Car-body, foundry and palletising lines need a floor-standing, six-axis industrial robot arm that lifts heavy parts from one station and sets them down at another. Its users build dense cells. They want reach all the way round the base, a narrow arm, and repairs that a fitter can finish within a shift. The control cabinet exists already and stands apart.

We will build 1,500 arms a year. The maker is a mid-sized machine builder with machining, gear-cutting, sheet-metal, welding and paint shops. Foundries, forges, moulders, extruders, heat treaters, electronics assemblers and the usual drive and bearing suppliers are within reach.

| Need | Target or limit |
|---|---|
| Payload | 180 kg, centre of gravity within 300 mm of the tool face's centre |
| Reach, swivel axis to wrist centre | 2.7 m |
| Swivel travel | full circle, ±180° |
| Speed: swivel, shoulder, elbow | 125, 115, 125 °/s |
| Speed: wrist roll, bend, tool twist | 182, 175, 265 °/s |
| Repeatability | 0.3 mm |
| Floor space of base with its sockets | 950 × 700 mm |
| Mass without tool | 1,250 kg |
| Supply | 400 V, 5 kW mean |
| Protection | body IP54, wrist IP67 |
| Surroundings | 0 to 45 °C, dust, splashed coolant |
| Tool interface | ISO 9409-1-125-6-M10 |
| Floor interface | M20 anchors |
| User lines up to the elbow | 24 conductors, one 3/8 inch air line |
| Loss of power | every axis holds its load |
| Service | any one motor comes out without removing another |
| Works cost, without cabinet | €24,000 |

---

**1. What the load asks at full stretch**

The payload weighs 180 × 9.81 = 1,766 N. Its centre can lie 525 mm from the wrist centre: 225 mm of hand plus 300 mm.

- Shoulder: 1,766 N × (2.377 + 0.525) m = 5,100 N m. I estimate 5,800 N m more for the links, so about 10,900 N m.
- Elbow: 1,766 N × (1.261 + 0.525) m = 3,150 N m, about 4,600 N m with the links.
- Wrist roll and bend: 1,766 N × 0.525 m = 930 N m. Twist: 1,766 N × 0.3 m = 530 N m.

**2. Link lengths for 2.7 m**

The shoulder stands 325 mm ahead of the swivel axis and 650 mm up. The lower arm is 1,150 mm long. The wrist centre lies 1,225 mm along the forearm and 300 mm above the elbow. With the lower arm 76° forward, reach is 325 + 1,150 sin 76° + √(1,225² + 300²) = 2,702 mm.

A parallelogram could keep the elbow motor low, but its rods restrict how far the elbow folds. I put the elbow drive at the joint. A single-sided lower arm leaves its outer side free for cables and weight relief.

**3. Taking weight off the shoulder**

A 33.4 N m motor through 207:1 at 85% efficiency gives 5,880 N m continuously, about half the need. A counterweight giving 6,900 N m at 0.7 m would weigh 1,000 kg, which breaks the mass limit. A larger drive would burn current just to hold still.

Two nitrogen gas springs lie beside the arm instead. At full forward lean they give 2 × 12,700 N × 0.27 m ≈ 6,900 N m and leave about 4,000 N m. The worst forward pose is near 50° of lean, where they leave about 4,600 N m. Both eyes turn on needle bearings, with thrust washers to hold them sideways.

**4. Six drives**

Cycloidal reducers with built-in main bearings suit shock loads and low backlash, and each doubles as its joint. Their tilting capacity must be confirmed with the supplier.

| Axis | Holding need, N m | Motor and ratio, continuous | Peak |
|---|---|---|---|
| Swivel | acceleration only | 3,825 | 11,950 |
| Shoulder, forward | 4,600 | 5,880 | 12,250 |
| Elbow | 4,600 | 5,450 | 9,500 |
| Roll | 930 | 1,276 | 3,125 |
| Bend | 930 | 1,300 | 3,250 |
| Twist | 530 | 855 | 2,125 |

The hand adds a little to roll and bend. The elbow needs 125/6 × 192 = 4,000 rpm, all that its motor has. The main motors share one 180 mm flange, and the wrist motors are identical; fewer variants serve the cost aim. Only the brake tells the shoulder's motor from the elbow's: 58 N m against 44 N m. At the elbow the stronger one could load the reducer with 58 × 192 = 11,100 N m, above its 9,500 N m.

**5. Wrist motors behind the elbow**

Motors in the wrist would add 30 kg at the far end and three more housings to seal to IP67. I stand them behind the elbow housing, roughly over the elbow axis, and drive through three concentric tubes of 50, 35 and 25 mm.

All three gear pairs have 96 teeth in total at module 2, hence one 96 mm centre distance. The wheels grow toward the front (64, 69, 74 teeth) and the pinions shrink (32, 27, 22). Each pinion therefore clears the wheels behind it by at least 1 mm, and any wrist motor comes out while the other two stay.

Bevel pairs turn the bend and twist drives. Two 45-tooth spur wheels carry the twist drive 112.5 mm along the fork.

**6. Iron where it must be stiff, aluminium where it is carried**

The lower arm is a hollow ductile-iron casting with 13 mm walls. About 430 mm from the shoulder axis it is 274 × 162 mm. Even the full shoulder moment gives only about 10.9 × 10⁶ N mm / 660,000 mm³ = 17 MPa there, with the rounded corners and the core window taken off, so stiffness decides. Aluminium in the same shape would bend more than twice as far.

The forearm hangs on the elbow, so it is cast aluminium: a 164 mm tube with a 12 mm wall. Where the plain tube begins, the payload causes 2.23 × 10⁶ / 203,000 = 11 MPa.

Base, turntable, elbow housing, wrist housing and fork are ductile iron. At 1,500 a year, cored sand castings spread their pattern cost. Weldments would need fitting, long seams and stress relief on every arm.

**7. A full circle with a real stop**

A fixed block would leave less than a full turn. A dog on the turntable instead swings a 15 mm wear-steel pawl aside. Past the limit the pawl lies between dog and base, and takes about 11,950 N m / 0.23 m = 52 kN. At full reach and 125 °/s the payload alone brings ½ × 180 × 7.0² = 4,400 J, so the stop must be redesigned round a buffer, still to be sized. At 52 kN on top of the drive's push it takes 4,400 J / 52 kN = 85 mm of travel, and a pawl that yields so far lets the dog slip past. Polyurethane bumpers limit shoulder and elbow; the shoulder's are backed by iron anvils. At full speed and stretch the payload brings ½ × 180 × 5.8² = 3,000 J to the shoulder's, which yield only 6 mm before the iron, and 1,400 J to the elbow's, 15 mm high. Both joints need longer buffers.

**8. Cables through the swivel**

An outside loop would sweep the cell. The bundle rises through an 80 mm tube on the swivel axis, with 1.3 m free to twist: 180° / 1.3 m ≈ 140° per metre. Acetal liners protect it. Their 0.09 mm press fit vanishes about 11 K below room temperature, so a barb snaps into a groove.

A sleeve then climbs the lower arm on sheet brackets. At the elbow a clamp points along the joint axis, so the harness swings like a crank. Three rubber strips cover the bracket's edges under the two elbow clamps, since bare sheet could chafe the 400 V cores, and these can shock. The air hose and user socket end there.

**9. How the pieces are made**

- Castings: machined on their joint faces, drilled, painted.
- Gears: 16MnCr5, turned, spur teeth hobbed and bevel teeth milled, case-hardened, ground where they fit. Hubs leave room for the hob to run out.
- Long shafts: S355 tube with 42CrMo4 splined ends welded on.
- Brackets, clamps, harness hood and gear cover: laser-cut sheet, bent where needed. No dedicated press tools, which serves the cost aim.
- Bought: motors with spring-applied brakes, reducers, gas springs, bearings, seals, connectors and screws.

**10. Assembly and service**

1. Fit the swivel reducer and stop to the base.
2. Press the cable tube and balancer pins into bare castings, so no reducer bearing takes the force. Mount the turntable and the swivel motor.
3. Add shoulder drive, lower arm and balancer.
4. Fit the elbow housing, the three wheels, motor plate, forearm, roll shaft and roll reducer.
5. Build and shim the wrist on a bench, plug its long shafts in, then fit the wrist motors and the tool flange.
6. Push the edge strips onto the elbow bracket, lay the harness, charge the springs, grease, and zero each axis with a gauge in its reamed holes.

The wrist comes off whole at its flange. Each gear room has a grease inlet and outlet.

**11. Check against the brief**

- Payload and load centre: met on peak torque; continuous rating missed with the arm stretched far back. There the shoulder needs an estimated 8,300 N m. Long waits there must go on the brake; steady work there has to be calculated. The elbow's 4,600 N m also exceeds its reducer's 3,800 N m mean rating, and the shoulder's 8,300 N m its reducer's 4,900 N m. Life on real cycles must be calculated, a larger reducer chosen where it falls short, and the result tested, as must the reducers' tilting capacity.
- Reach: met, 2,702 mm. Swivel: met, ±180°, which the redesigned stop must keep.
- Speeds: met by ratio on all six axes. The main motors turn at 3,906 to 4,000 of their 4,000 rpm, the wrist's at up to 4,800 of 5,000 rpm; the elbow has no reserve.
- Repeatability: to be tested.
- Floor space: met, about 836 × 625 mm of 950 × 700 mm.
- Mass: met, 1,020 kg specified. My link-by-link estimate is nearer 1,120 kg, partly from thick elbow-housing walls; the limit is 1,250 kg.
- Supply: 400 V met; 5 kW mean to be tested.
- IP54, IP67 and surroundings: to be tested.
- Tool interface: met, with six M10 on 125 mm, 80 mm bore, 10 mm dowel hole and a 160 mm step, 8 mm high, on a flange 184 mm across. The flange's screw heads reach 150 + 13 = 163 mm across and would foul a tool that centres on the step, so they sink behind it, with 6 mm of steel left under them. Their counterbores reach 150 + 15 = 165 mm across and notch the step twelve times, 11.5 mm each. That leaves 503 − 12 × 11.5 = 365 mm of its rim in twelve even lands, which still centre a tool.
- Floor: met, eight M20 anchors. User lines: met, 24 cores and one 9.5 mm (3/8 inch) hose.
- Loss of power: met for the swivel, which bears no weight on a level floor and has a 44 N m brake, for the elbow, whose brake holds 44 × 192 = 8,450 N m, and for the shoulder, whose brake holds 58 × 207 = 12,000 N m. The elbow's brake would hold only 44 × 207 = 9,100 N m at the shoulder: under a tenth more than the estimated 8,300 N m with charged gas springs, and too little for 10,900 N m without gas. The 58 N m are 10,900 / 207 = 53 N m and a tenth for the estimated links. That is just under the reducer's 12,250 N m, and brakes scatter, so the shock on the reducer must be checked, as must the coil's current against the cabinet's 1.2 A. Wrist brakes to be tested; they need at least 930 / 158 = 5.9 N m, which the motors' specification must state.
- Motor exchange: missed at the shoulder, for want of a safe lock; met for the other five, with the link propped, since its brake leaves with the motor. The bend motor also needs the cable bracket behind it unscrewed. Charged springs can throw the unladen lower arm up: 6,900 against 5,800 N m at full stretch, and against less with the forearm folded. It needs a two-way lock to the turntable, sized for that pose and for lost gas. Repairs within a shift aren't shown: exchanges of motors, wrist and harness have to be timed.
- Cost: not costed; the parts list must be priced against €24,000 before release. Shared motors, sand castings and laser-cut sheet serve it.

Weak points that stay open:

- The turntable's upright is estimated just below its fatigue limit when the swivel starts hard at full reach. A crack would drop the arm, so its web must be thickened and recalculated.
- The harness has only about 26 mm of slack over the shoulder. That run must be lengthened, or its length held well within this.
- The balancer's needle bearings have 0.014 mm of interference, less than their tolerances scatter. The heads need tighter bores, such as P7, and the bearings' running clearance must then be recalculated.
- Many cast edges need deburring by hand, which the costing must include.

**12. What must change before release**

Seven changes named above aren't yet in the model that follows: the shoulder's lock, the swivel stop with its buffer, the thicker upright, the longer buffers at shoulder and elbow, the balancer's tighter bores, the longer or more closely held harness run over the shoulder, and the wrist brakes' torque in their motors' specification. They hold up its release.

design.py (build123d, millimetres) builds the pieces and their assembly, and ends with product, the parts list, where each made piece names the folder of its shop programs. Its other words: bodies: what moves as one, the first standing still; joins: how the copies of a body hold; joints: a tree, each at 0 in the pose drawn; stops: copies that meet at the end of a range; loops: pins that close a linkage; couples: gears, screws, belts and cables; followers: pushed along until they touch; order: each copy with the way it comes from, and how far; show: about six seconds of the product at work; stands: false if it is held, hung or bolted down; mounted: what a wall, door or bench holds; pushed: stays until it is moved on; carries: the load of its use; yearly: how many are made in a year; spec: the ratings, loads, sizes and flows of such a product; drives: what moves each axis; tools: tool points with their payload; harnesses: wires and cables with their ends, holds and runs, cut to length. Part 1 of 5:

FILE: design.py
"""Six-axis handling robot: 180 kg payload, 2.7 m reach."""

import math
from bisect import bisect
from collections import namedtuple
from functools import cache
from itertools import accumulate

from build123d import *


# ---------------------------------------------------------------- kinds of sizes

X, Y, Z = Vector(1, 0, 0), Vector(0, 1, 0), Vector(0, 0, 1)
Thread = namedtuple("Thread", "pitch head key clear sink")
Bolts = namedtuple("Bolts", "size length grip places")  # places: under the heads
Drilling = namedtuple("Drilling", "at d depth kind pitch", defaults=(0,))  # at: the mouth; kind: clear, flat, sink (to the drill's point), tap, tap through, ream, slot (along x)
Seat = namedtuple("Seat", "at d high cored lead around", defaults=(0, 0, 0))  # a milled round face or bore; at: its floor; around: a boss that it leaves standing
Motor = namedtuple("Motor", "square flange stator brake length cap pilot circle screw shaft reach key drum", defaults=(0,))  # drum: a round brake housing
Reducer = namedtuple("Reducer", "at length gap body flange flange_from flange_to pilot carrier spigot bore ratio torque")
Bearing = namedtuple("Bearing", "bore outside width")
Clip = namedtuple("Clip", "groove slot thick wide lug")
Key = namedtuple("Key", "width height length shaft hub")  # shaft, hub: depths of the keyways
Spur = namedtuple("Spur", "module teeth start end hub length bore key spline", defaults=(None, None))  # spline: from, to in the bore
Mitre = namedtuple("Mitre", "module teeth face hub back bore recess floor land")  # back, floor, land: from the apex; the spline ends at the land
Spline = namedtuple("Spline", "module teeth tips neck run_out")  # the hob runs out in a neck
ShaftEnd = namedtuple("ShaftEnd", "d point nose splined lead lands bores")  # from its tip: a tapered pilot nose, spline, neck, a lead-in cone; lands and bores are (diameter, length)
Angle = namedtuple("Angle", "outline tabs leg")  # a sheet whose tabs are folded up along x = 0
Head = namedtuple("Head", "eye reach")
Dowel = namedtuple("Dowel", "at fast loose")  # at: on the joint face, looking out of the piece that it is pressed into; x points away from the joint's axis


def aim(x, y, z, way, spin=0):
    """A place whose z axis points that way."""
    return Location(Plane((x, y, z), x_dir=Y if abs(way.X) > 0.5 else X - way * way.X, z_dir=way)) * Rot(0, 0, spin)


def up(z, spin=0):
    return Pos(0, 0, z) * Rot(0, 0, spin)


def down(z):
    return Pos(0, 0, z) * Rot(180, 0, 0)


def evenly(count, first=0):
    return [first + 360 * k / count for k in range(count)]


def ring(place, circle, angles):
    return [place * Rot(0, 0, angle) * Pos(circle / 2, 0, 0) for angle in angles]


# ---------------------------------------------------------------- standards

METRIC = {3: Thread(0.5, 5.5, 2.5, 3.4, 6.5), 4: Thread(0.7, 7, 3, 4.5, 8), 5: Thread(0.8, 8.5, 4, 5.5, 10), 6: Thread(1, 10, 5, 6.6, 11), 8: Thread(1.25, 13, 6, 9, 15),
          10: Thread(1.5, 16, 8, 11, 18), 12: Thread(1.75, 18, 10, 13.5, 20), 16: Thread(2, 24, 14, 17.5, 26)}  # ISO 4762, ISO 273
KEY_6, KEY_10 = Key(6, 6, 32, 3.5, 2.8), Key(10, 8, 50, 5, 3.3)  # DIN 6885 A, on the motors' shafts
SPLINES = {20: Spline(0.5, 38, 19.8, 17.6, 7), **{d: Spline(1, d - 2, d - 0.4, d - 4.7, 10) for d in (24, 40, 50)}}  # involute, after DIN 5480, with the gear hob's tooth
SPLINE_PLAY, TOOTH_LEAD = 0.02, 2.5  # a spline that is plugged in blind has its teeth coned over their whole depth, on shaft and hub
CLIP_20, CLIP_68 = Clip(19, 1.3, 1.2, 2.6, 4), Clip(71, 2.65, 2.5, 6.1, 7.8)  # DIN 471, DIN 472
B6004, B6008, B6804, B6807, B6810, B6811 = Bearing(20, 42, 12), Bearing(40, 68, 15), Bearing(20, 32, 7), Bearing(35, 47, 7), Bearing(50, 65, 7), Bearing(55, 72, 9)
B6812, B6816, B6909, NA6910, HK2216 = Bearing(60, 78, 10), Bearing(80, 100, 10), Bearing(45, 68, 12), Bearing(50, 72, 40), Bearing(22, 28, 16)
RACEWAYS = {B6812: 67.2, NA6910: 58}  # outside of the inner ring
DRAFT, STOCK, LEAD = 1.5, 3, 0.8  # castings: degrees, machining stock, lead-in chamfer
PLAY, SLIDE, BACKLASH = 0.1, 0.04, 0.05  # off a pilot's diameter, in a ground slide fit, off a tooth
SEATED, SNUG, TIGHT, PRESS = 0.006, 0.014, 0.02, 0.09  # interference of an outer ring (K6), an inner ring (k5), a bevel gear's land (twice that from 35 mm), a plain pin or tube
CORD, THIN_CORD, THICK_CORD, SQUEEZE = 2, 1.5, 2.5, 0.2  # O-rings
SEAL_LEAD, THIN_SEAL_LEAD = 1.4 * CORD, 1.4 * THIN_CORD  # a chamfer that squeezes an O-ring round a spigot by 18%
POINT = 0.3  # length of a drill's point, in diameters
SHEET, BEND_RADIUS = 6, 8
HEEL = SHEET + BEND_RADIUS

# ---------------------------------------------------------------- axes and pose

SHOULDER_X, SHOULDER_Z, ARM_LENGTH, ELBOW_RISE, FOREARM_LENGTH, HAND_LENGTH = 325, 650, 1150, 300, 1225, 225
LEAN, RISE, BEND = 36, 19, 72  # lower arm back from upright, forearm above level, flange down from the forearm
LEAN_BACK, LEAN_FORWARD, ELBOW_UP, ELBOW_DOWN, BEND_RANGE = 60, 76, 90, 86, 130
FLOOR = Location()
ARM = Pos(SHOULDER_X, 0, SHOULDER_Z) * Rot(0, -90 - LEAN, 0)  # x up the lower arm, z to its rear
ELBOW = ARM * Pos(ARM_LENGTH, 0, 0) * Rot(0, 90 + LEAN - RISE, 0)  # x along the forearm
FORE = ELBOW * aim(0, 0, ELBOW_RISE, X)  # z on the roll axis, x across, y up
WRIST = ELBOW * Pos(FOREARM_LENGTH, 0, ELBOW_RISE)
HAND = WRIST * Rot(0, BEND, 0)

# ---------------------------------------------------------------- castings

FOOT_FRONT, FOOT_NOTCH, FOOT_REAR, FOOT_HALF, FOOT_HIGH = 345, 325, -320, 312.5, 30
DRUM_R, BASE_TOP, BASE_WALL, BASE_FLOOR, BASE_ROOF = 268, 180, 16, 12, 142
NOSE_X, NOSE_HALF, NOSE_HIGH = 308, 130, 164
BOX_REAR, BOX_FRONT, BOX_HALF, BOX_HIGH, TUNNEL_HALF = -450, -275, 284, 240, 215
WINDOW_WIDE, WINDOW_HIGH, WINDOW_R, WINDOW_Z = 440, 150, 14, 122
POST_X, POST_Y, POST_SIZE, POST_HIGH = -252, -188, 66, 296
ANCHORS = [(x, side * y) for x, y in ((300, 205), (240, 275), (-215, 275), (-150, 275)) for side in (1, -1)]  # M20 anchors
ANCHOR_FACE = 40
BASE_DOWELS = [(302, side * 268) for side in (1, -1)]
# The swivel's stop is a pawl that swings between two cheeks on the base. Past the limit it lies flat between dog and cheek, and holds the drive's peak torque (52 kN on the nose).
STOP_X, STOP_NOSE, STOP_HUB_R, STOP_NOSE_R, STOP_SWING, STOP_THICK = -385, 142, 28, 16, 16, 15
STOP_JOURNAL, STOP_COLLAR, STOP_SPIGOT, STOP_BOSS = 32, 6, 18, 42
STOP_CHEEK_FROM, STOP_CHEEK_TO, STOP_CHEEK_WIDE, STOP_RIB = 40, 101, 44, 24  # along the pawl's flank; a rib under the roof joins the cheeks
STOP_PIVOT, STOP_TAPER = Pos(STOP_X, 0, BOX_HIGH - 2), math.degrees(math.asin((STOP_HUB_R - STOP_NOSE_R) / STOP_NOSE))
DOG_FROM, DOG_TO, DOG_TIP, DOG_FLANK, DOG_ROOT_Z = 226, 259, 24, 22, 264  # the dog's tooth stands on a broad block
DOG_BLOCK = (221.5, 272, -55, 55, 10)

TABLE_Z, TABLE_R, DECK_UNDER, DECK_Z, DOME_R, DOME_Z, GEAR_ROOM_R, GEAR_ROOM_Z = 300, 258, 308, 355, 172, 420, 156, 405
DECK = [(40, -240), (115, -284, 30), (258, -284, 16), (258, -100, 40), (440, -100), (440, 172), (40, 172)]
TOWER_SIZE, TOWER_Z, TUBE_PAD_Z = 192, 445, 424
UPRIGHT_Y, UPRIGHT_BACK, HUB_R = 150, 200, 189
WEB_Y, WEB_BLEND = 196, 14  # the back of the upright's web, and its blends into the dome and the pivot boss
PIVOT_X, PIVOT_Z, PIVOT_BOSS_R, PIVOT_FACE, PIVOT_BACK = 432, 396, 80, -108, 178
LUG, LUG_Y, LUG_THICK, LUG_HOLES = [(315, 800), (428, 780), (428, 880, 8), (315, 880, 8)], 178, 18, [(338, 862), (405, 842)]

# Rows of the lower arm: along it, outer and inner side, half its width, fullness.
ARM_ROWS = [(-186, -30, 106, 186, 4.5), (60, -32, 106, 183, 4.5), (230, -46, 102, 162, 5), (430, -78, 84, 137, 5), (690, -99, 52, 113, 5),
            (800, -108, 30, 106, 5), (900, -134, 10, 104, 4.5), (1020, -162, 2, 113, 4), (1130, -164, 0, 126, 4)]
ARM_WALL, ARM_ROOM, ARM_HUB_FACE = 13, (90, 1075), 112
ARM_WINDOW_X, ARM_WINDOW_D, ARM_VENTS, ARM_VENT_D = 420, 118, (600, 880), 90
HEAD_R, HEAD_OUT, HEAD_DISH, HEAD_IN, HEAD_SEAT = 142, -172, -164, 14, -100
ARM_PIVOT_X, ARM_PIVOT_Z = 740, -6
# A lug on the lower arm meets its bumper flat, just past the shoulder's limit. It squeezes it by 6 mm and lands on two iron anvils, with 30 mm of the gas springs' stroke left.
STOP_ROOT, STOP_Y, STOP_HALF, OVERRUN = 110, 54, 42, 1
PAD_HALF, ANVIL_HIGH = 26, 9
REAR_STOP_X, REAR_STOP_Y, REAR_STOP_Z = -142, -8, 108  # the bumper that ends the elbow's stretch, from the elbow axis

HOUSING_R, HOUSING_IN, HOUSING_MID, HOUSING_OUT, HOUSING_SEAT, HOUSING_WEB, HOUSING_FLOOR = 160, 18, 80, 164, 52, 62, 78
GEARCASE_R, GEARCASE_REAR, GEARCASE_ROOM, GEARCASE_FRONT, GEARCASE_ROOM_R, LOBE_R = 141, 150, 192, 222, 100, 33
BEARING_BOSS, BEARING_BOSS_R = (176, 251), 62  # it reaches from the roll wheel into the forearm
HAUNCH_Z, HAUNCH_Y, HAUNCH_R, SADDLE_R, THROAT_R = 148, -58, 42, 36, 24  # the gearcase stands on a haunch, and blends into the cheek below, behind and in front
LAND_R, LAND_RISE, LOBE_LAND_R = 181, 60, 55  # the joint face keeps a cutter's room over the elbow, and widens round the bend pinion
STOP_LUG = [(-165, 124.5, 4), (-94, 124.5, 4), (-82, 157, 8), (-165, 157, 8)]  # it reaches over the lower arm from an ear on the rim
STOP_EAR = [(-167, 60, 8), (-70, 60, 8), (-70, 159, 10), (-167, 159, 10)]
RAILS, RAIL_FOOT, RAIL_TOP = (169, 205), 160, 172  # two tapped rails on top take the user's valves
PLATE_REAR, PLATE_FLOOR, TWIST_LOBE_R = 95, 108, 37
PLATE = [(-141, -141, 26), (-10, -141, 40), (168, -72, 22), (168, 72, 22), (25, 141, 40), (-141, 141, 26)]
ROOT_R, ROOT_THICK, COLLAR_R, COLLAR_END, TUBE_R, SWELL_FROM, SWELL_R, FOREARM_END, FOREARM_WALL = 135, 16, 88, 475, 82, 780, 118, 915, 12
SWELL_WAIST_R, SWELL_FLANGE, SWELL_BOSS = 111, 18, 42  # behind the flange each screw has a boss
NECK_R, BARREL_R, BARREL_WALL, WRIST_FLANGE_R, WRIST_REAR, WRIST_FLANGE, WRIST_NEAR, WRIST_FAR = 46, 72, 14, 90, 205, 16, 100, 75.5
BACK_STOCK, ROOT_BACK_R, WRIST_BACK_R = 2, 111, 65  # both flanges are faced under their washers
FORK_R, FORK_IN, FORK_OUT, FORK_FRONT, CHEEK_R, CHEEK_IN, CHEEK_FLOOR, CHEEK_OUT = 131, 103, 168, 149, 77, 90, 100, 128
CHEEK_HUB_R, CHEEK_HUB_Y, CHEEK_SEAL_Y, CHEEK_BEARING_Y, CROSS_BOSS_R = 58, 78, 81, 91, 37
COVER_RIM, COVER_R, COVER_HIGH, GEAR_COVER_THICK = 12, 99, 37, 6
FLANGE_D, FLANGE_THICK, FLANGE_SKIRT, FLANGE_RING = 184, 22, 3, 132
FLANGE_CIRCLE, FLANGE_WELL, FLANGE_WELL_DEEP, INNER_CIRCLE = 150, 56, 13, 100
TOOL_CIRCLE, TOOL_BORE, TOOL_BORE_DEEP, TOOL_DOWEL = 125, 80, 8, 10  # holes, centring bore and dowel of ISO 9409-1-125-6-M10
TOOL_STEP, TOOL_STEP_HIGH = 160, 8  # its centring step; the flange's screw heads lie behind it

# ---------------------------------------------------------------- motors and reducers

MAIN_MOTOR = Motor(180, 18, 135, 192, 238, 100, 114.3, 200, 12, 35, 79, KEY_10, 168)
ARM_MOTOR = MAIN_MOTOR._replace(stator=162, brake=219, length=265)  # shoulder and elbow: the same frame with a longer stack
WRIST_MOTOR = Motor(130, 12, 120, 170, 212, 80, 110, 145, 8, 22, 55, KEY_6)
MOTOR_SHOULDER, SOCKET_HIGH, END_SHIELD = 8, 22, 10
MOTOR_RIBS, RIB_GAP, RIB_HIGH = 5, 5, 2.5
SWIVEL_GEAR = Reducer(aim(0, 0, TABLE_Z, -Z), 150, 8, 440, 524, 85, 120, 440, 410, 318, 140, 45, 4900)
SHOULDER_GEAR = Reducer(ARM * aim(0, UPRIGHT_Y, 0, -Y), 120, 4, 286, 376, 4, 38, 300, 262, 150, 60, 207, 4900)
ELBOW_GEAR = Reducer(ARM * aim(ARM_LENGTH, HEAD_SEAT, 0, Y), 152, 8, 246, 290, 130, 152, 0, 220, 120, 60, 192, 3800)
ROLL_GEAR = Reducer(FORE * down(FOREARM_LENGTH - WRIST_REAR), 120, 8, 202, 236, 85, 105, 190, 176, 100, 70, 47, 1250)
BEND_GEAR = Reducer(WRIST * aim(0, -WRIST_NEAR, 0, -Y), 82, 4, 176, 212, 38, 56, 0, 154, 104, 50, 63, 1300)
TWIST_GEAR = Reducer(HAND * aim(FORK_FRONT, 0, 0, X), 54, 2, 168, 168, 2, 54, 0, 128, 66, 40, 53, 850)

# ---------------------------------------------------------------- gears and shafts

CENTRE_GEAR, CENTRE_GEAR_Z = Spur(3, 100, 0, 24, 0, 24, 104), 368
SWIVEL_PINION = Spur(3, 24, 42, 72, 56, 72, MAIN_MOTOR.shaft, KEY_10)
# The three wrist wheels grow toward the front, so that each motor's pinion passes the wheels behind its own.
TWIST_PINION, BEND_PINION, ROLL_PINION = (Spur(2, teeth, start, start + 16, 36, length, WRIST_MOTOR.shaft, KEY_6) for teeth, start, length in ((32, 9, 50), (27, 34, 50), (22, 56, 72)))
TWIST_WHEEL, TWIST_WHEEL_Z = Spur(2, 64, 0, 14, 38, 44, 24, spline=(18, 44)), 113
BEND_WHEEL, BEND_WHEEL_Z = Spur(2, 69, 0, 14, 59, 67, 40, spline=(38, 67)), 138
ROLL_WHEEL, ROLL_WHEEL_Z = Spur(2, 74, 0, 14, 85, 75, 50, spline=(47, 75)), 160
WRIST_PAIRS = [(ROLL_PINION, ROLL_WHEEL), (BEND_PINION, BEND_WHEEL), (TWIST_PINION, TWIST_WHEEL)]
# Each wheel has two bearings: the roll wheel's stand in the housing, the bend wheel's in the roll wheel, the twist wheel's in the bend wheel and on the motor plate.
ROLL_JOURNALS, BEND_JOURNALS, TWIST_JOURNAL = (17, 64), (ROLL_WHEEL_Z - BEND_WHEEL_Z, 60), TWIST_WHEEL.length - B6807.width  # where they sit on the hubs
ROLL_BEARINGS = [ROLL_WHEEL_Z + z for z in ROLL_JOURNALS]
WAVE_WASHER, WAVE_SHEET = Bearing(68, 77.6, 3), 0.8  # as fitted, 5.5 high when free; from the front bearing it presses all three wheels back against the motor plate
WAVE_FLOOR, END_FLOAT = ROLL_BEARINGS[1] + B6812.width + WAVE_WASHER.width, 0.5
STUB_D, STUB_SHOULDER, STUB_FROM = B6804.bore - SLIDE / 2, 23.5, TWIST_WHEEL_Z  # on the motor plate, for the twist wheel's bearing
CROSS_WHEEL = Spur(2.5, 45, 8, 22, 36, 22, 20, spline=(8, 22))
LARGE_MITRE, SMALL_MITRE = Mitre(4, 20, 12, 52, 79, 40, 42, 53, 73), Mitre(2.5, 20, 10, 31, 41, 20, 0, 0, 35)
SWIVEL_OFFSET = CENTRE_GEAR.module * (CENTRE_GEAR.teeth + SWIVEL_PINION.teeth) / 2
WRIST_OFFSET = TWIST_WHEEL.module * (TWIST_WHEEL.teeth + TWIST_PINION.teeth) / 2
CROSS_OFFSET = CROSS_WHEEL.module * CROSS_WHEEL.teeth
TUBE_SEAL, ROLL_SEAL, CHEEK_SEAL = Bearing(90, 110, 12), Bearing(55, 72, 8), Bearing(80, 95, 8)  # DIN 3760
LIP_LEAD = (2.4, 5)  # the cone that opens a lip: high, long
ROLL_TUBE, BEND_TUBE, TWIST_TUBE = (50, 42), (35, 29), (25, 17)
SHAFT_COLLAR, SHAFT_BUTT, SHAFT_SOCKET, SEAT_LEAD = 25, 55, 20, 1  # lengths
BEND_COLLAR, NEEDLE_TRACK, NEEDLE_SEAT = 40, HK2216.bore - 0.01, HK2216.outside - TIGHT  # diameters
ROLL_END = ShaftEnd(ROLL_WHEEL.bore, 44, 3, 18, LIP_LEAD[1] + 1, [(ROLL_SEAL.bore - PLAY, 38), (58, 2 * SHAFT_COLLAR)], [])  # its teeth pass well inside the seal's lip, and its weld lies far from the hardened track
BEND_REAR = ShaftEnd(BEND_WHEEL.bore, 31, 10, 40, SEAT_LEAD, [(BEND_COLLAR, SHAFT_COLLAR + 3)], [])
TWIST_REAR = ShaftEnd(TWIST_WHEEL.bore, 12, 14, 37, 3, [(TWIST_TUBE[0], SHAFT_BUTT)], [])
# The bend shaft's front end is a quill on two bearings in the wrist's neck. The twist shaft has two more: one in the large bevel gear, and needles in the quill.
BEND_FRONT = ShaftEnd(LARGE_MITRE.bore, 0, 0, 8.5, SEAT_LEAD, [(B6008.bore + SNUG, LARGE_MITRE.back - LARGE_MITRE.land + B6008.width), (48.5, 82), (B6909.bore + SNUG, B6909.width), (BEND_COLLAR, SHAFT_COLLAR)],
                      [(28.6, 52.5), (NEEDLE_SEAT, HK2216.width + 3), (23, 6)])
TWIST_FRONT = ShaftEnd(SMALL_MITRE.bore, 0, 0, 9, SEAT_LEAD, [(B6004.bore + SNUG, SMALL_MITRE.back - SMALL_MITRE.land + B6004.width), (NEEDLE_TRACK, 82), (TWIST_TUBE[0], SHAFT_BUTT)], [])
NECK_BEARINGS, NEEDLES_Z = (LARGE_MITRE.back, LARGE_MITRE.back + B6008.width + BEND_FRONT.lands[1][1]), 108  # from the wrist centre
# DIN 988, picked from 0.5 to 1.5 thick: one at each end of the quill and one behind the second large bevel gear set that pair's mesh; one size is drawn
NECK_SHIM, BEVEL_SHIM = Bearing(55, 68 - PLAY, 1), Bearing(40 + PLAY, 50, 1)
NECK_SHIMS = NECK_BEARINGS[0] - NECK_SHIM.width, NECK_BEARINGS[1] + B6909.width
NECK_CLIP_Z = NECK_SHIMS[1] + NECK_SHIM.width
# Both tips of each long shaft, along the forearm. As the wrist goes on, the two noses enter first, then the bend spline, then the twist spline, then dowel and spigot.
TWIST_SHAFT, BEND_SHAFT = ((tip, FOREARM_LENGTH - mitre.land + SPLINES[end.d].run_out + end.splined) for tip, mitre, end in ((123, SMALL_MITRE, TWIST_FRONT), (168, LARGE_MITRE, BEND_FRONT)))
ROLL_SHAFT = (208, 913)
CARTRIDGE_D, CARTRIDGE_FROM, CARTRIDGE_TO, CARTRIDGE_FLANGE, CARTRIDGE_CIRCLE = 56, SMALL_MITRE.back, CHEEK_FLOOR + 2, 5, 66
TRUNNION_COLLAR = Bearing(76, 84, 3)  # it keeps the far cheek's floating bearing from walking out
SHIM = Bearing(CARTRIDGE_D + 0.6, 75, 0.5)  # picked from 0.3 to 0.7 thick to set each bevel pair's mesh; one size is drawn
SHIM_FACES = WRIST_FAR - 4, CARTRIDGE_TO - CARTRIDGE_FLANGE - SHIM.width  # the first is sunk, and an O-ring under the trunnion's cone seals round its shim
CROSS_SHAFT = (19, SMALL_MITRE.land, CARTRIDGE_TO + 6, 127)  # its tips, and between them both ends of its plain part
CROSS_GROOVE = CARTRIDGE_TO + CROSS_WHEEL.length
CABLE_TUBE_D, CABLE_TUBE_BORE, CABLE_TUBE_COLLAR, CABLE_TUBE_FROM, CABLE_TUBE_TO = 90, 80, 98, 149, TUBE_PAD_Z + 18
TUBE_TRACK = 30  # the length that is hardened for the seal
LINER_BORE, LINER_LONG, LINER_RIM, LINER_OVER = 74, 24, 85, 6
BARB_D, BARB_AT, BARB_LEAD, BARB_ROOM, BARB_GROOVE = 80.8, 20, 3, 0.2, 5  # acetal shrinks out of its press in the cold, so each liner snaps into a groove in the tube
BULKHEAD_FROM, ROLL_SEAL_Z, BULKHEAD_TO = 846, 851, 860  # it keeps the roll reducer's grease out of the forearm
ELBOW_SEAL_Z = BEARING_BOSS[1] - ROLL_SEAL.width  # and a second seal the gearcase's
LARGE_WASHER, SMALL_WASHER = Bearing(11, 56, 8), Bearing(9, 32, 6)
FLANGE_WASHER, STOP_WASHER = Bearing(10.5, 20, 2), Bearing(17, 50, 3)  # ISO 7089 M10, 300 HV; ISO 7093 M16
NIP = 0.2  # a balancer pin ends so far short of its bearing's face

SWIVEL_MOTOR_AT = aim(-SWIVEL_OFFSET, 0, TOWER_Z, -Z, 180)
SHOULDER_MOTOR_AT = aim(SHOULDER_X, UPRIGHT_BACK, SHOULDER_Z, -Y, 180)
ELBOW_MOTOR_AT = ELBOW * aim(0, HOUSING_FLOOR, 0, -Y, 180)
MAIN_MOTORS = [SWIVEL_MOTOR_AT, SHOULDER_MOTOR_AT, ELBOW_MOTOR_AT]
PINION_ANGLES = (135, 225, 0)  # roll, bend, twist
WRIST_SEATS = ring(FORE * up(PLATE_REAR), 2 * WRIST_OFFSET, PINION_ANGLES)
WRIST_MOTORS = [seat * up(0, sockets - angle) for seat, angle, sockets in zip(WRIST_SEATS, PINION_ANGLES, (90, 180, 90))]
HALF_TOOTH = 180 / SWIVEL_PINION.teeth
MAIN_ROTORS = [SWIVEL_MOTOR_AT * up(0, HALF_TOOTH), SHOULDER_MOTOR_AT, ELBOW_MOTOR_AT]
WRIST_ROTORS = [seat * up(0, 180 + (angle * wheel.teeth - 180) / pinion.teeth) for seat, angle, (pinion, wheel) in zip(WRIST_SEATS, PINION_ANGLES, WRIST_PAIRS)]  # a tooth in a gap
APEX = FORE * down(FOREARM_LENGTH)  # z from the wrist centre back along the forearm
MITRE_HALF = 180 / SMALL_MITRE.teeth
BEND_APEX = WRIST * aim(0, 0, 0, -Y, MITRE_HALF)
CROSS_SPIN = BEND - MITRE_HALF
CROSS_DRIVES = [WRIST * aim(0, 0, 0, Y, MITRE_HALF), HAND * aim(CROSS_OFFSET, 0, 0, Y, CROSS_SPIN)]
CARTRIDGES = [WRIST * aim(0, 0, 0, Y), HAND * aim(CROSS_OFFSET, 0, 0, Y)]
TWIST_APEX = HAND * aim(CROSS_OFFSET, 0, 0, X, MITRE_HALF - CROSS_SPIN)
COVER_AT, GEAR_COVER_AT, FLANGE_AT = HAND * aim(0, -FORK_OUT, 0, -Y), HAND * aim(0, CHEEK_OUT, 0, Y), HAND * aim(HAND_LENGTH, 0, 0, X)

# ---------------------------------------------------------------- balancer

HEAD_HALF, HEAD_WIDE, CAP_THICK, PIN_ROOT, PIN_COLLAR = 35, 116, 10, 45, 57
LOWER_HEAD, UPPER_HEAD = Head(80, 92), Head(62, 118)
# A needle bearing takes no thrust: each eye runs between two thrust washers, one on the casting's boss and one under a keeper on the pin's end.
THRUST_WASHER, EYE_FLOAT, EYE_RECESS, EYE_FLOOR = Bearing(62, 78, 2), 0.2, 80, NA6910.width / 2 + 1
BALANCER_Y = PIVOT_FACE - THRUST_WASHER.width - EYE_FLOAT - HEAD_HALF
BARREL_D, BARREL_LENGTH, ROD_D, ROD_SEAT, PISTON_D, PISTON_LONG, CYLINDER_SPACING, STROKE, LONGEST = 50, 485, 28, 24, 38, 20, 56, 320, 1024
LOWER_PIVOT, UPPER_PIVOT = Vector(PIVOT_X, BALANCER_Y, PIVOT_Z), (ARM * Pos(ARM_PIVOT_X, BALANCER_Y, ARM_PIVOT_Z)).position
BALANCER_LENGTH, BALANCER_WAY = (UPPER_PIVOT - LOWER_PIVOT).length, (UPPER_PIVOT - LOWER_PIVOT).normalized()
EYES = LOWER_EYE, UPPER_EYE = [Location(Plane(pivot, x_dir=BALANCER_WAY * way, z_dir=-Y)) for pivot, way in ((LOWER_PIVOT, 1), (UPPER_PIVOT, -1))]
RODS = [LOWER_EYE * aim(LOWER_HEAD.reach - ROD_SEAT, side * CYLINDER_SPACING / 2, 0, X) for side in (1, -1)]
BARRELS = [UPPER_EYE * aim(UPPER_HEAD.reach, side * CYLINDER_SPACING / 2, 0, X, 90 - 90 * side) for side in (-1, 1)]
VALVE_AT, VALVE_STEM = aim(BARREL_D / 2, 0, 20, X), 10  # on a barrel
GLAND = 30
ROD_LENGTH = LONGEST - LOWER_HEAD.reach + ROD_SEAT - UPPER_HEAD.reach - BARREL_LENGTH + GLAND
SET_SCREW = 20
# Each gas spring is pushed into a plain seat in either head, by its rod and by a spigot on its barrel. It only ever presses, and a set screw keeps each end in.
ROD_SCREWS, BARREL_SCREWS = ([eye * Pos(head.reach - ROD_SEAT / 2, side * CYLINDER_SPACING / 2, 0) * down(-ROD_D / 2 - SET_SCREW) for side in (1, -1)] for eye, head in zip(EYES, (LOWER_HEAD, UPPER_HEAD)))

# ---------------------------------------------------------------- harness brackets and connector plate

SLEEVE_D, LOOM_D, BUNDLE_D, CLAMP_THICK, CLAMP_WIDE, CLAMP_SPAN, CLAMP_HOLES, CLAMP_RADIUS = 56, 30, 26, 2, 32, 108, 88, 2
EDGE_STRIP_WALL, EDGE_STRIP_DEEP, EDGE_STRIP_LONG = 2, 12, 30  # rubber on the elbow bracket's edges, under the harness
BASE_CLAMP, HARNESS_CLAMP, BUNDLE_CLAMP = (32, LOOM_D - 2), (SLEEVE_D, SLEEVE_D - 2), (32, BUNDLE_D + EDGE_STRIP_WALL - 2)  # inside: wide, high; each flattens its bundle a little
GUIDE_Y, GUIDE_SLANT, STAY_X, STAY_REAR, STAY_SCREW_Y = -206, 7, 790, 172, -30
GUIDE_AT = ARM * Pos(STAY_X, GUIDE_Y, 122) * Rot(0, -GUIDE_SLANT, 0) * Location(Plane((0, 0, -135), x_dir=Z, z_dir=-Y))
GUIDE = Angle([(HEEL, -122), (75, -122, 10), (124, -80, 10), (124, 440, 10), (57, 512, 10), (HEEL, 512)], [(-122, 512)], 35)
STAY_AT = ARM * Location(Plane((STAY_X, GUIDE_Y, STAY_REAR), x_dir=-Z, z_dir=Y))
STAY = Angle([(HEEL, -45), (170, -45, 8), (170, 45, 8), (HEEL, 45)], [(-45, 45)], 194)
SIDE_BRACKET_AT = Location(Plane((0, -282, DECK_Z), x_dir=Z, z_dir=Y))
SIDE_BRACKET = Angle([(HEEL, 130), (160, 130, 24), (160, 250, 8), (HEEL, 250)], [(130, 250)], 76)
MAST_AT = Location(Plane((70, 0, DOME_Z), x_dir=Z, z_dir=-X))
MASTS = [MAST_AT, up(0, 180) * MAST_AT]
MAST_HIGH, TIE_X, TIE_Y = 214, 155, -100
MAST = Angle([(HEEL, -124), (MAST_HIGH, -124, 8), (MAST_HIGH, -62, 8), (HEEL, -62)], [(-124, -62)], 50)
ELBOW_PAD_X, ELBOW_PAD_Z, ELBOW_PAD_Y, TIE_TAB = -172, 70, (50, 100), 250
ELBOW_BRACKET_AT = ELBOW * Location(Plane((ELBOW_PAD_X, 0, 34), x_dir=Z, z_dir=-X))
TEE_X, TEE_Y = 104, -210  # the clamp on the bracket's tee points along the elbow's axis, so that the harness swings round it like a crank
TEE = [(TEE_X + i * CLAMP_SPAN / 2, TEE_Y + j * CLAMP_WIDE / 2, 8) for i, j in ((-1, 1), (-1, -1), (1, -1), (1, 1))]
ELBOW_BRACKET = Angle([(HEEL, 24), (86, 24, 8), (86, *TEE[0][1:]), *TEE, (134, *TEE[0][1:]), (134, -66, 8), (TIE_TAB, -66, 8), (TIE_TAB, -34, 8), (150, -34, 8), (136, 126, 10), (HEEL, 126)], [(24, 126)], 76)
CLAMP_PAD_Z = 26
CLAMPS = [aim(-200, 0, CLAMP_PAD_Z, Z, 90), MAST_AT * Pos(TIE_X, TIE_Y, SHEET), SIDE_BRACKET_AT * Pos(103, 190, SHEET) * up(0, -42),
          GUIDE_AT * Pos(69, 410, SHEET), GUIDE_AT * Pos(69, -57, SHEET), ELBOW_BRACKET_AT * Pos(TEE_X, TEE_Y, 0) * down(0),
          ELBOW_BRACKET_AT * Pos(TIE_TAB - 56, -50, SHEET)]
CLAMP_NAMES = ["Base clamp-1", *(f"Harness clamp-{k}" for k in range(1, 5)), "Bundle clamp-1", "Bundle clamp-2"]
CLAMP_BORES = [LOOM_D, *[SLEEVE_D] * 4, *[BUNDLE_D + 2 * EDGE_STRIP_WALL] * 2]  # twice the height of each bundle's middle; the last two lie on edge strips
EDGE_STRIPS = [ELBOW_BRACKET_AT * aim(x, y, SHEET / 2, way) for x, y, way in ((TEE_X, TEE_Y - CLAMP_WIDE / 2, -Y), (TIE_TAB - 56, -66, -Y), (TIE_TAB - 56, -34, Y))]
HOOD_Y, HOOD_TAB, HOOD_LONG, HOOD_FOLD, HOOD_RADIUS = (-124, -20), 30, 90, 130, 3  # a roof on the far mast, over the place where the leads of two motors part
HOOD_AT = MASTS[1] * Pos(MAST_HIGH - HOOD_TAB, 0, -CLAMP_THICK)
# A boot closes the cable tube round the harness; inside its neck the wires are bedded in sealant, which is no piece here
BOOT_FROM, BOOT_SHOULDER, BOOT_NECK, BOOT_TO, BOOT_WALL, BOOT_STRETCH = TUBE_PAD_Z + 1, CABLE_TUBE_TO + 8, 468, 486, 2.5, 0.6
BAND_WIDE, BAND_THICK, BOOT_CLIPS = 9, 0.8, (BOOT_FROM + 8, BOOT_TO - 8)
EARTH_AT, TERMINAL_THICK, LOCK_WASHER = CLAMPS[0] * Pos(-78, 0), 1.2, Bearing(6.8, 11.8, 1.6)  # DIN 127 B, M6
GASKET_THICK, PANEL_THICK, PANEL_WIDE, PANEL_HIGH, PANEL_R = 6, 10, 490, 202, 10
SPACER = Bearing(6.4, 12, 4)  # the plate seats on these with its foam gasket squeezed by a third
GASKET_AT = Pos(BOX_REAR, 0, -STOCK) * Rot(0, DRAFT, 0) * aim(0, 0, WINDOW_Z + STOCK, -X, 180)
PANEL_AT = GASKET_AT * up(SPACER.width)
MAIN_SOCKET_AT, USER_SOCKET_AT, AIR_INLET_AT = (PANEL_AT * Pos(x, y, PANEL_THICK) for x, y in ((-15, -30), (115, -30), (170, -30)))
MAIN_SOCKET_CUT, MAIN_SOCKET_HOLES = (112, 36), (130, 32)  # heavy-duty housing, size 24 B
USER_SOCKET_D, AIR_FITTING_D = 25, 20
USER_SOCKETS = [USER_SOCKET_AT, ELBOW_BRACKET_AT * aim(0, 50, 46, -X)]
AIR_FITTINGS = [AIR_INLET_AT, ELBOW_BRACKET_AT * aim(0, 100, 46, -X)]
BOARD_WIDE, BOARD_HIGH, BOARD_THICK, BOARD_INSET, STANDOFF = 110, 120, 1.6, 5, 12
BOARD_AT = PANEL_AT * Pos(-155, 0, 0) * down(-STANDOFF)
CELLS = [(side * 23, -40) for side in (-1, 1)]
CELL_HOLES = [(x + side * 8.5, y) for x, y in CELLS for side in (-1, 1)]
BOARD_HOLES = [(i * (BOARD_WIDE / 2 - BOARD_INSET), j * (BOARD_HIGH / 2 - BOARD_INSET)) for i in (1, -1) for j in (1, 0, -1)]

# ---------------------------------------------------------------- screws, plugs, dowels, bumpers
# Screws are class 12.9 and go in with threadlocker, which also seals the few threads that open into a gear room; it is no piece here


def motor_screws(motor, places, length):
    return Bolts(motor.screw, length, motor.flange, [spot for place in places for spot in ring(place * down(-motor.flange), motor.circle, evenly(4, 45))])


def clamp_screws(clamps):
    return Bolts(6, 8, CLAMP_THICK, [clamp * Pos(side * CLAMP_HOLES / 2, 0, CLAMP_THICK) for clamp in clamps for side in (1, -1)])


SWIVEL_CASE_SCREWS = Bolts(16, 60, 35, ring(SWIVEL_GEAR.at * down(SWIVEL_GEAR.flange_from), 484, evenly(16, 11.25)))
TURNTABLE_SCREWS = Bolts(16, 75, 51, ring(up(TABLE_Z + 51), 380, [18 * k for k in (*range(-8, 2), 5, 6, 7, 8)]))
WELL_SCREWS = Bolts(16, 50, 26, ring(up(TABLE_Z + 26), 380, [170, 180, 190]))  # driven with an extension through the swivel motor's well, their heads set in liquid gasket
CENTRE_GEAR_SCREWS = Bolts(8, 35, CENTRE_GEAR.length, ring(up(CENTRE_GEAR_Z + CENTRE_GEAR.length), 123, evenly(6)))
SHOULDER_CARRIER_SCREWS = Bolts(16, 55, 32, ring(SHOULDER_MOTOR_AT * down(18), 222, [a + b for a in evenly(4) for b in (-20, 0, 20)]))
SHOULDER_SCREWS = Bolts(12, 110, 88, ring(ARM * aim(0, ARM_HUB_FACE - 88, 0, -Y), 330, [side * 11.25 * (k + 0.5) for k in (*range(7), *range(9, 15)) for side in (1, -1)]))
ELBOW_SCREWS = Bolts(16, 70, 45, ring(ELBOW_GEAR.at * down(-45), 184, [a + b for a in evenly(3, 70) for b in (-30, -10, 10, 30)]))
ELBOW_CASE_SCREWS = Bolts(10, 40, 22, ring(ELBOW * aim(0, HOUSING_SEAT - 22, 0, -Y), 268, evenly(24, 7.5)))
PLATE_SCREWS = Bolts(8, 55, 39, ring(FORE * down(GEARCASE_REAR - 39), 228, [side * angle for angle in (24, 67.5, 112.5, 157.5) for side in (1, -1)]))
FOREARM_SCREWS = Bolts(10, 35, ROOT_THICK + FLANGE_WASHER.width, ring(FORE * up(GEARCASE_FRONT + ROOT_THICK + FLANGE_WASHER.width), 246, evenly(16, 11.25)))
ROLL_CASE_SCREWS = Bolts(8, 35, 20, ring(ROLL_GEAR.at * down(ROLL_GEAR.flange_from), 219, evenly(16, 11.25)))
WRIST_SCREWS = Bolts(10, 35, WRIST_FLANGE + FLANGE_WASHER.width, ring(ROLL_GEAR.at * down(-WRIST_FLANGE - FLANGE_WASHER.width), 152, evenly(12, 15)))
BEND_CARRIER_SCREWS = Bolts(10, 90, 66, ring(BEND_GEAR.at * up(66), 128, evenly(12, 15)))
BEND_CASE_SCREWS = Bolts(8, 30, 18, ring(HAND * aim(0, -WRIST_NEAR - BEND_GEAR.flange_to, 0, -Y), 195, evenly(12, 15)))
COVER_SCREWS = Bolts(6, 16, 6, ring(COVER_AT * up(6), 238, evenly(12, 15)))
GEAR_COVER_SCREWS = Bolts(6, 16, GEAR_COVER_THICK, [spot for x, angles in ((0, (90, 150, 210, 270)), (CROSS_OFFSET, (-90, -30, 30, 90))) for spot in ring(GEAR_COVER_AT * Pos(x, 0, GEAR_COVER_THICK), 140, angles)])
TWIST_CARRIER_SCREWS = Bolts(10, 55, 40, ring(TWIST_GEAR.at * up(40), 100, [180 + side * 25.5 * k for k in range(1, 6) for side in (1, -1)]))
TRUNNION_SCREWS, CARTRIDGE_SCREWS = (Bolts(5, length, CARTRIDGE_TO - face, ring(place * up(CARTRIDGE_TO), CARTRIDGE_CIRCLE, evenly(4, 45))) for place, face, length in zip(CARTRIDGES, SHIM_FACES, (40, 16)))
FLANGE_SCREWS = Bolts(8, 20, 6, ring(FLANGE_AT * up(6 - FLANGE_THICK), FLANGE_CIRCLE, evenly(12, 15)))
SWIVEL_MOTOR_SCREWS, SHOULDER_MOTOR_SCREWS, ELBOW_MOTOR_SCREWS = (motor_screws(MAIN_MOTOR, [place], 35) for place in MAIN_MOTORS)
WRIST_MOTOR_SCREWS = motor_screws(WRIST_MOTOR, WRIST_MOTORS, 25)
SMALL_WASHERS = [place * up(MOTOR_SHOULDER + pinion.length) for place, pinion in zip(WRIST_ROTORS, (ROLL_PINION, BEND_PINION, TWIST_PINION))]
LARGE_WASHERS = [MAIN_ROTORS[0] * up(MOTOR_SHOULDER + SWIVEL_PINION.length), *(eye * up(NA6910.width / 2) for eye in EYES)]
ROLL_PINION_SCREW = Bolts(8, 45, 25 + SMALL_WASHER.width, [SMALL_WASHERS[0] * up(SMALL_WASHER.width)])
PINION_SCREWS = Bolts(8, 20, 3 + SMALL_WASHER.width, [place * up(SMALL_WASHER.width) for place in SMALL_WASHERS[1:]])
END_SCREWS = Bolts(10, 25, NIP + LARGE_WASHER.width, [place * up(LARGE_WASHER.width) for place in LARGE_WASHERS])
LOWER_CAP_SCREWS, UPPER_CAP_SCREWS = (Bolts(6, 16, 4, ring(eye * up(HEAD_HALF + 4), 2 * head.eye - 24, evenly(4, 45))) for eye, head in zip(EYES, (LOWER_HEAD, UPPER_HEAD)))
STAY_SCREWS = Bolts(8, 20, SHEET, [ARM * Pos(STAY_X + x, STAY_SCREW_Y + y, STAY_REAR) for x in (-16, 16) for y in (0, -26)])
GUIDE_SCREWS = Bolts(6, 12, SHEET, [STAY_AT * Pos(x, y, SHEET) for x in (78, 154) for y in (-16, 16)])
SIDE_BRACKET_SCREWS = Bolts(8, 20, SHEET, [SIDE_BRACKET_AT * aim(SHEET, y, 62, X) for y in (175, 232)])
MAST_SCREWS = Bolts(6, 12, SHEET, [mast * aim(SHEET, y, 36, X) for mast in MASTS for y in (-110, -76)])
HOOD_SCREWS = Bolts(6, 8, CLAMP_THICK, [MASTS[1] * Pos(TIE_X + CLAMP_HOLES / 2, TIE_Y + y) * down(-CLAMP_THICK) for y in (0, 26)])
ELBOW_BRACKET_SCREWS = Bolts(8, 20, SHEET, [ELBOW * aim(ELBOW_PAD_X - SHEET, y, ELBOW_PAD_Z, -X) for y in ELBOW_PAD_Y])
STOP_WASHER_AT = STOP_PIVOT * up(STOP_COLLAR + STOP_THICK + 0.4)
STOP_SCREW = Bolts(16, 65, STOP_SPIGOT + STOP_COLLAR + STOP_THICK + 0.4 + STOP_WASHER.width, [STOP_WASHER_AT * up(STOP_WASHER.width)])
PANEL_SCREWS = Bolts(6, 20, PANEL_THICK + SPACER.width, [PANEL_AT * Pos(x, y, PANEL_THICK) for x in (-232, -116, 0, 116, 232) for y in (-88, 88)])
EARTH_SCREW = Bolts(6, 10, TERMINAL_THICK + LOCK_WASHER.width, [EARTH_AT * up(TERMINAL_THICK + LOCK_WASHER.width)])
SOCKET_SCREWS = Bolts(4, 10, 5, [MAIN_SOCKET_AT * Pos(i * MAIN_SOCKET_HOLES[0] / 2, j * MAIN_SOCKET_HOLES[1] / 2, 5) for i in (1, -1) for j in (1, -1)])
BOARD_SCREWS = Bolts(3, 6, BOARD_THICK, [BOARD_AT * Pos(x, y, BOARD_THICK) for x, y in BOARD_HOLES])

# Grease ports, DIN 906 M10x1: the mouth, and the length of the passage. Each gear room has an inlet and an outlet, on opposite sides of its gears.
PLUG_D, PLUG_LONG = 10, 8
SWIVEL_PORTS = [(up(BASE_TOP + 12, 112.5) * aim(SWIVEL_GEAR.flange / 2, 0, 0, X), (SWIVEL_GEAR.flange - SWIVEL_GEAR.carrier) / 2)]
TURNTABLE_PORTS = [(aim(20, 125, DOME_Z, Z), DOME_Z - GEAR_ROOM_Z)]
ARM_PORTS = [(ARM * aim(-85, -31, 30, -Y), 30), (ARM * aim(ARM_LENGTH - 42, HEAD_DISH, 0, -Y), 29)]
HOUSING_PORTS = [(FORE * up(180, 205) * aim(GEARCASE_R + 5, 0, 0, X), 48)]
FOREARM_PORTS = [(FORE * up(872, spin) * aim(SWELL_WAIST_R, 0, 0, X), 21) for spin in (247.5, 67.5)]
COVER_PORTS = [(COVER_AT * Pos(-12, 12, COVER_HIGH), 8)]
GEAR_COVER_PORTS = [(GEAR_COVER_AT * Pos(CROSS_OFFSET / 2, side * 46, GEAR_COVER_THICK), GEAR_COVER_THICK) for side in (1, -1)]
PLUG_SINK_D, PLUG_SINK = 14, 3  # the fork sweeps over the wrist's plug, which is sunk under the skin
WRIST_PORTS = [(WRIST * aim(0, 0, BARREL_R - PLUG_SINK, Z), BARREL_WALL - PLUG_SINK)]
FORK_PORTS = [(HAND * Pos(CROSS_OFFSET, -14, 0) * Rot(0, -40, 0) * up(CROSS_BOSS_R), 9)]
TWIST_PORTS = [(TWIST_GEAR.at * up(26, 210) * aim(TWIST_GEAR.body / 2, 0, 0, X), 23)]
ARM_OUTLETS = [(ARM * aim(0, 70, HUB_R, Z), 44)]
HOUSING_OUTLETS = [(FORE * up(180, 28) * aim(GEARCASE_R + 1, 0, 0, X), 44), (ELBOW * aim(-HOUSING_R - 12, 62, 0, -X), 119)]
PORTS = (SWIVEL_PORTS + TURNTABLE_PORTS + ARM_PORTS + HOUSING_PORTS + FOREARM_PORTS + COVER_PORTS + GEAR_COVER_PORTS + ARM_OUTLETS + HOUSING_OUTLETS
         + WRIST_PORTS + FORK_PORTS + TWIST_PORTS)
BUMPER_D, BUMPER_HIGH, BUMPER_STUD = 40, 15, 12
BUMPERS = [Pos(PIVOT_X, STOP_Y, PIVOT_Z) * Rot(0, 32, 0) * up(PIVOT_BOSS_R + 1), aim(110, STOP_Y, 525, Z, 180),
           ARM * aim(964, -50, -140, -Z), ARM * aim(ARM_LENGTH + REAR_STOP_X, REAR_STOP_Y, REAR_STOP_Z, Z)]

# A pilot centres each bolted joint between the floor and the tool, and a dowel clocks it. The dowel's free end stands in a radial slot, which the reducers are ordered with
DOWEL_D, DOWEL_LONG, SLOT_FLOAT = 8, 20, 1  # the slot's room each way
DOWELS = [Dowel(ring(face, circle, [angle])[0], fast, loose) for face, circle, angle, fast, loose in (
    (FORE * down(GEARCASE_REAR), 236, -85, "Elbow housing", "Motor plate"),
    (FORE * down(GEARCASE_REAR), 236, 50, "Elbow housing", "Motor plate"),
    (up(BASE_TOP), 484, 0, "Base", "Swivel reducer case"),
    (down(TABLE_Z), 380, -63, "Turntable", "Swivel reducer carrier"),
    (aim(SHOULDER_X, UPRIGHT_Y, SHOULDER_Z, -Y), 222, 45, "Turntable", "Shoulder reducer carrier"),
    (ARM * aim(0, ARM_HUB_FACE, 0, Y), 330, 90, "Lower arm", "Shoulder reducer case"),
    (ELBOW_GEAR.at, 184, -130, "Lower arm", "Elbow reducer carrier"),
    (ELBOW * aim(0, HOUSING_SEAT, 0, -Y), 268, 90, "Elbow housing", "Elbow reducer case"),
    (FORE * down(GEARCASE_FRONT), 246, -90, "Forearm", "Elbow housing"),
    (FORE * up(FOREARM_END), 219, 90, "Forearm", "Roll reducer case"),
    (ROLL_GEAR.at, 152, 90, "Wrist housing", "Roll reducer carrier"),
    (BEND_GEAR.at, 128, 180, "Wrist housing", "Bend reducer carrier"),
    (HAND * aim(0, -WRIST_NEAR - BEND_GEAR.flange_from, 0, -Y), 195, 0, "Fork", "Bend reducer case"),
    (TWIST_GEAR.at, 100, 180, "Fork", "Twist reducer carrier"),
    (FLANGE_AT * down(-FLANGE_THICK), FLANGE_CIRCLE, 180, "Tool flange", "Twist reducer case"))]

# Zeroing: two reamed holes across each joint take a gauge only at home (arm upright, forearm level, hand in line). The twist's second hole is the tool's dowel hole
GAUGE_D, GAUGE_DEEP = 6, 6
GAUGE_HOLES = {
    "Base": [(aim(0, DRUM_R, BASE_TOP - 16, Y), GAUGE_DEEP)],
    "Turntable": [(aim(0, TABLE_R, TABLE_Z + 30, Y), GAUGE_DEEP), (aim(SHOULDER_X - 160, UPRIGHT_BACK - 3, SHOULDER_Z, Y), UPRIGHT_BACK - UPRIGHT_Y)],
    "Shoulder reducer case": [(ARM * aim(0, UPRIGHT_Y - SHOULDER_GEAR.gap, 160, Y), GAUGE_DEEP)],
    "Lower arm": [(ARM * aim(ARM_LENGTH, 0, HEAD_R, Z), GAUGE_DEEP)],
    "Elbow housing": [(ELBOW * aim(-HOUSING_R - 4, 40, 0, -X), GAUGE_DEEP)],
    "Forearm": [(FORE * aim(SWELL_R, 0, FOREARM_END - SWELL_FLANGE / 2, X), GAUGE_DEEP)],
    "Wrist housing": [(WRIST * aim(WRIST_FLANGE / 2 - WRIST_REAR, WRIST_FLANGE_R, 0, Y), GAUGE_DEEP), (WRIST * aim(0, 12 - WRIST_NEAR, -78, -Z), GAUGE_DEEP)],
    "Fork": [(HAND * aim(0, 12 - FORK_OUT, -FORK_R, -Z), GAUGE_DEEP), (HAND * aim(CROSS_OFFSET + CHEEK_R, CHEEK_OUT - 16, 0, X), GAUGE_DEEP)],
}

# ---------------------------------------------------------------- sketches and features


def outline(corners):
    """A polygon; a third number rounds its corner."""
    area = sum(a[0] * b[1] - a[1] * b[0] for a, b in zip(corners, [*corners[1:], corners[0]]))
    with BuildSketch() as sketch:
        Polygon(*[corner[:2] for corner in corners[::1 if area > 0 else -1]], align=None)
        for x, y, radius in (corner for corner in corners if len(corner) == 3):
            fillet(sketch.vertices().sort_by_distance((x, y, 0))[0], radius)
    return sketch.face()

def oblong(x0, x1, y0, y1, radius):
    return outline([(x0, y0, radius), (x1, y0, radius), (x1, y1, radius), (x0, y1, radius)])


def belt(*wheels):
    """The outline that a belt takes anticlockwise round wheels (x, y, radius); a negative radius presses it in."""
    spans = []
    for (ax, ay, ar), (bx, by, br) in zip(wheels, [*wheels[1:], wheels[0]]):
        turn = math.atan2(by - ay, bx - ax) - math.acos((ar - br) / math.hypot(bx - ax, by - ay))
        out = Vector(math.cos(turn), math.sin(turn))
        spans.append((Vector(ax, ay) + out * ar, Vector(bx, by) + out * br))
    with BuildSketch() as sketch:
        with BuildLine():
            for (start, end), (onward, _) in zip(spans, [*spans[1:], spans[0]]):
                Line(start, end)
                TangentArc(end, onward, tangent=end - start)
        make_face()
    return sketch.face()


def turned(profile, at=FLOOR, mode=Mode.ADD):
    """Revolves a profile of (radius, z) about the z axis of a place."""
    return revolve(at * Plane.XZ.location * outline(profile), at.z_axis, mode=mode)


def rod(d, start, end, at=FLOOR, mode=Mode.ADD, bore=0):
    return turned([(bore / 2, start), (d / 2, start), (d / 2, end), (bore / 2, end)], at, mode)


def block(face, start, end, at=FLOOR, taper=0, edge=0, foot=0, mode=Mode.ADD):
    """Extrudes a face along the z axis of a place; edge and foot round its far and near rims."""
    with BuildPart() as part:
        extrude(face, abs(end - start), dir=Z, taper=taper)
        for radius, rim in ((edge, -1), (foot, 0)):
            if radius:
                fillet(part.faces().sort_by(Axis.Z)[rim].edges(), radius)
    solid = part.part if end > start else part.part.mirror(Plane.XY)
    return add(at * up(start) * solid, mode=mode)


def blend(part, radius):
    """Fillets the seam that the last feature made."""
    fillet(part.edges(Select.NEW), radius)


def through(bolts, sunk=0):
    """Clearance holes for screws, with counterbores or spot faces that begin so far above the heads' seats."""
    thread = METRIC[bolts.size]
    sinks = [Drilling(place * up(sunk), thread.sink, sunk, "flat") for place in bolts.places if sunk]
    return sinks + [Drilling(place, thread.clear, bolts.grip, "clear") for place in bolts.places]


def from_below(bolts):
    """Clearance holes that are drilled from the joint face."""
    return [hole._replace(at=hole.at * down(-bolts.grip)) for hole in through(bolts)]


def tapped(bolts, wall=0):
    """Tapped holes for screws: blind, or through a wall."""
    pitch = METRIC[bolts.size].pitch
    return [Drilling(place * up(-bolts.grip), bolts.size, wall or bolts.length - bolts.grip + 2 * pitch, "tap through" if wall else "tap", pitch) for place in bolts.places]


def ported(ports):
    """A short passage is tapped through, a long one at its mouth."""
    return [hole for place, length in ports for hole in ([Drilling(place, PLUG_D, length, "tap through", 1)] if length < 2 * PLUG_LONG else
                                                         [Drilling(place, PLUG_D, PLUG_LONG + 2, "tap", 1), Drilling(place, PLUG_D - 1, length, "clear")])]


def bumper_hole(place):
    return Drilling(place, 8, BUMPER_STUD + 3, "tap", METRIC[8].pitch)


def dowel_socket(dowel):
    """What takes a dowel's free end. The motor plate has no pilot: a reamed hole centres it on its first dowel, and its slot points there."""
    mouth, depth = dowel.at * down(0), DOWEL_LONG / 2 + 1
    if dowel is DOWELS[0]:
        return Drilling(mouth, DOWEL_D, depth, "ream")
    if dowel.loose == DOWELS[0].loose:
        first = (mouth.inverse() * DOWELS[0].at).position
        mouth *= up(0, math.degrees(math.atan2(first.Y, first.X)))
    return Drilling(mouth, DOWEL_D + SLIDE, depth, "slot")


def locating(piece):
    """A piece's holes and slots for dowels, and its holes for the zeroing gauge."""
    return [*(Drilling(dowel.at, DOWEL_D, DOWEL_LONG / 2, "ream") for dowel in DOWELS if dowel.fast == piece),
            *(dowel_socket(dowel) for dowel in DOWELS if dowel.loose == piece),
            *(Drilling(place, GAUGE_D, depth, "ream") for place, depth in GAUGE_HOLES.get(piece, ()))]


def drill_size(hole):
    return round(hole.d - hole.pitch + 0.01, 1) if hole.kind != "ream" else hole.d - (0.2 if hole.d <= 13 else 0.5)


def drill_depth(hole):
    """How deep the full diameter of the drill goes."""
    return hole.depth + {"tap": 2 * hole.pitch, "ream": 1, "flat": 0, "sink": 0}.get(hole.kind, 0.5)


@cache
def hole_shape(d, depth, kind, pitch):
    hole = Drilling(None, d, depth, kind, pitch)
    core, deep = drill_size(hole), drill_depth(hole)
    point = [(core / 2, -deep), (0, -deep - POINT * core)]
    end = {"tap": [(d / 2, -depth), (core / 2, -depth), *point], "ream": [(d / 2, -deep), *point], "sink": point}.get(kind, [(d / 2, -deep), (0, -deep)])
    with BuildPart() as part:
        if kind == "slot":
            with BuildSketch(Plane.XY.offset(-depth)):
                SlotCenterToCenter(2 * SLOT_FLOAT, d)
            extrude(amount=deep)
        else:
            turned([(0, 0.5), (d / 2, 0.5), *end])
    return part.solid()


def drill(holes, frame=FLOOR):
    """Cuts holes, given in the product's frame, into a piece that stands at frame."""
    for flat in (True, False):
        tools = [frame.inverse() * hole.at * hole_shape(*hole[1:]) for hole in holes if (hole.kind == "flat") == flat]
        if tools:
            add(tools, mode=Mode.SUBTRACT)


def mill(seats):
    for seat in seats:
        r, inner = seat.d / 2, seat.around / 2
        mouth = [(r, seat.high - seat.lead), (r + seat.lead + 0.2, seat.high + 0.2), (inner, seat.high + 0.2)] if seat.lead else [(r, seat.high), (inner, seat.high)]
        turned([(inner, 0), (r, 0), *mouth], seat.at, Mode.SUBTRACT)


def machined(outside, cores, seats, holes, frame=FLOOR):
    """A casting: its outside less its cores, then milled and drilled."""
    with BuildPart() as part:
        add(outside)
        add(cores, mode=Mode.SUBTRACT)
        mill(seats)
        drill(holes, frame)
    return part.part


def section(x, y0, y1, high, power):
    """A full, rounded outline across X, drafted both ways from z = 0."""
    y, half, edges = (y0 + y1) / 2, (y1 - y0) / 2, []
    lean, turns = math.tan(math.radians(DRAFT)) * high, [k * math.pi / 400 for k in range(401)]
    rise = [abs(math.sin(t)) ** (2 / power) if 0 < k < 400 else 0 for k, t in enumerate(turns)]
    for top in (high, -high):
        fine = [Vector(x, y + (half - lean * r) * math.copysign(abs(math.cos(t)) ** (2 / power), math.cos(t)), top * r) for t, r in zip(turns, rise)]
        run = [0, *accumulate((b - a).length for a, b in zip(fine, fine[1:]))]
        spots = [(bisect(run, s := run[-1] * k / 16) - 1, s) for k in range(1, 16)]
        points = [fine[0], *(fine[i] + (fine[i + 1] - fine[i]) * ((s - run[i]) / (run[i + 1] - run[i])) for i, s in spots), fine[-1]]
        ways = [Vector(0, -lean, way * top).normalized() * (run[-1] / 16) for way in (1, -1)]
        edges.append(Edge.make_spline(points, ways, parameters=list(range(17)), scale=False))
    return Wire(edges)


def even(rows, count):
    """Rows at even steps, on curves that pass through the given ones and never overshoot them."""
    steps = [math.hypot(b[0] - a[0], max(abs(v - u) for u, v in zip(a[1:4], b[1:4]))) for a, b in zip(rows, rows[1:])]
    rates = [[(v - u) / h for u, v in zip(a, b)] for a, b, h in zip(rows, rows[1:], steps)]
    slopes = [rates[0], *([2 * p * q / (p + q) if p * q > 0 else 0 for p, q in zip(a, b)] for a, b in zip(rates, rates[1:])), rates[-1]]
    out = []
    for i in range(count):
        s, k = i * sum(steps) / (count - 1), 0
        while k < len(steps) - 1 and s > steps[k]:
            s, k = s - steps[k], k + 1
        t, h = s / steps[k], steps[k]
        out.append([(1 + 2 * t) * (1 - t) ** 2 * a + t * (1 - t) ** 2 * h * p + t * t * (3 - 2 * t) * b + t * t * (t - 1) * h * q for a, b, p, q in zip(rows[k], rows[k + 1], slopes[k], slopes[k + 1])])
    return out


def sculpted(rows):
    """Lofts a smooth body along X through rows."""
    return add(Solid.make_loft([section(*row) for row in rows]))


# ---------------------------------------------------------------- base


def stop_cheek(side, sunk=8):
    face = STOP_HUB_R - (sunk + STOP_COLLAR) * math.tan(math.radians(DRAFT))
    with BuildPart() as part:
        block(oblong(STOP_CHEEK_FROM, STOP_CHEEK_TO, side * face, side * (face + STOP_CHEEK_WIDE), 6), -sunk, STOP_COLLAR + STOP_THICK + 2, STOP_PIVOT * up(0, side * (STOP_SWING - STOP_TAPER)), taper=DRAFT, edge=2)
    return part.part
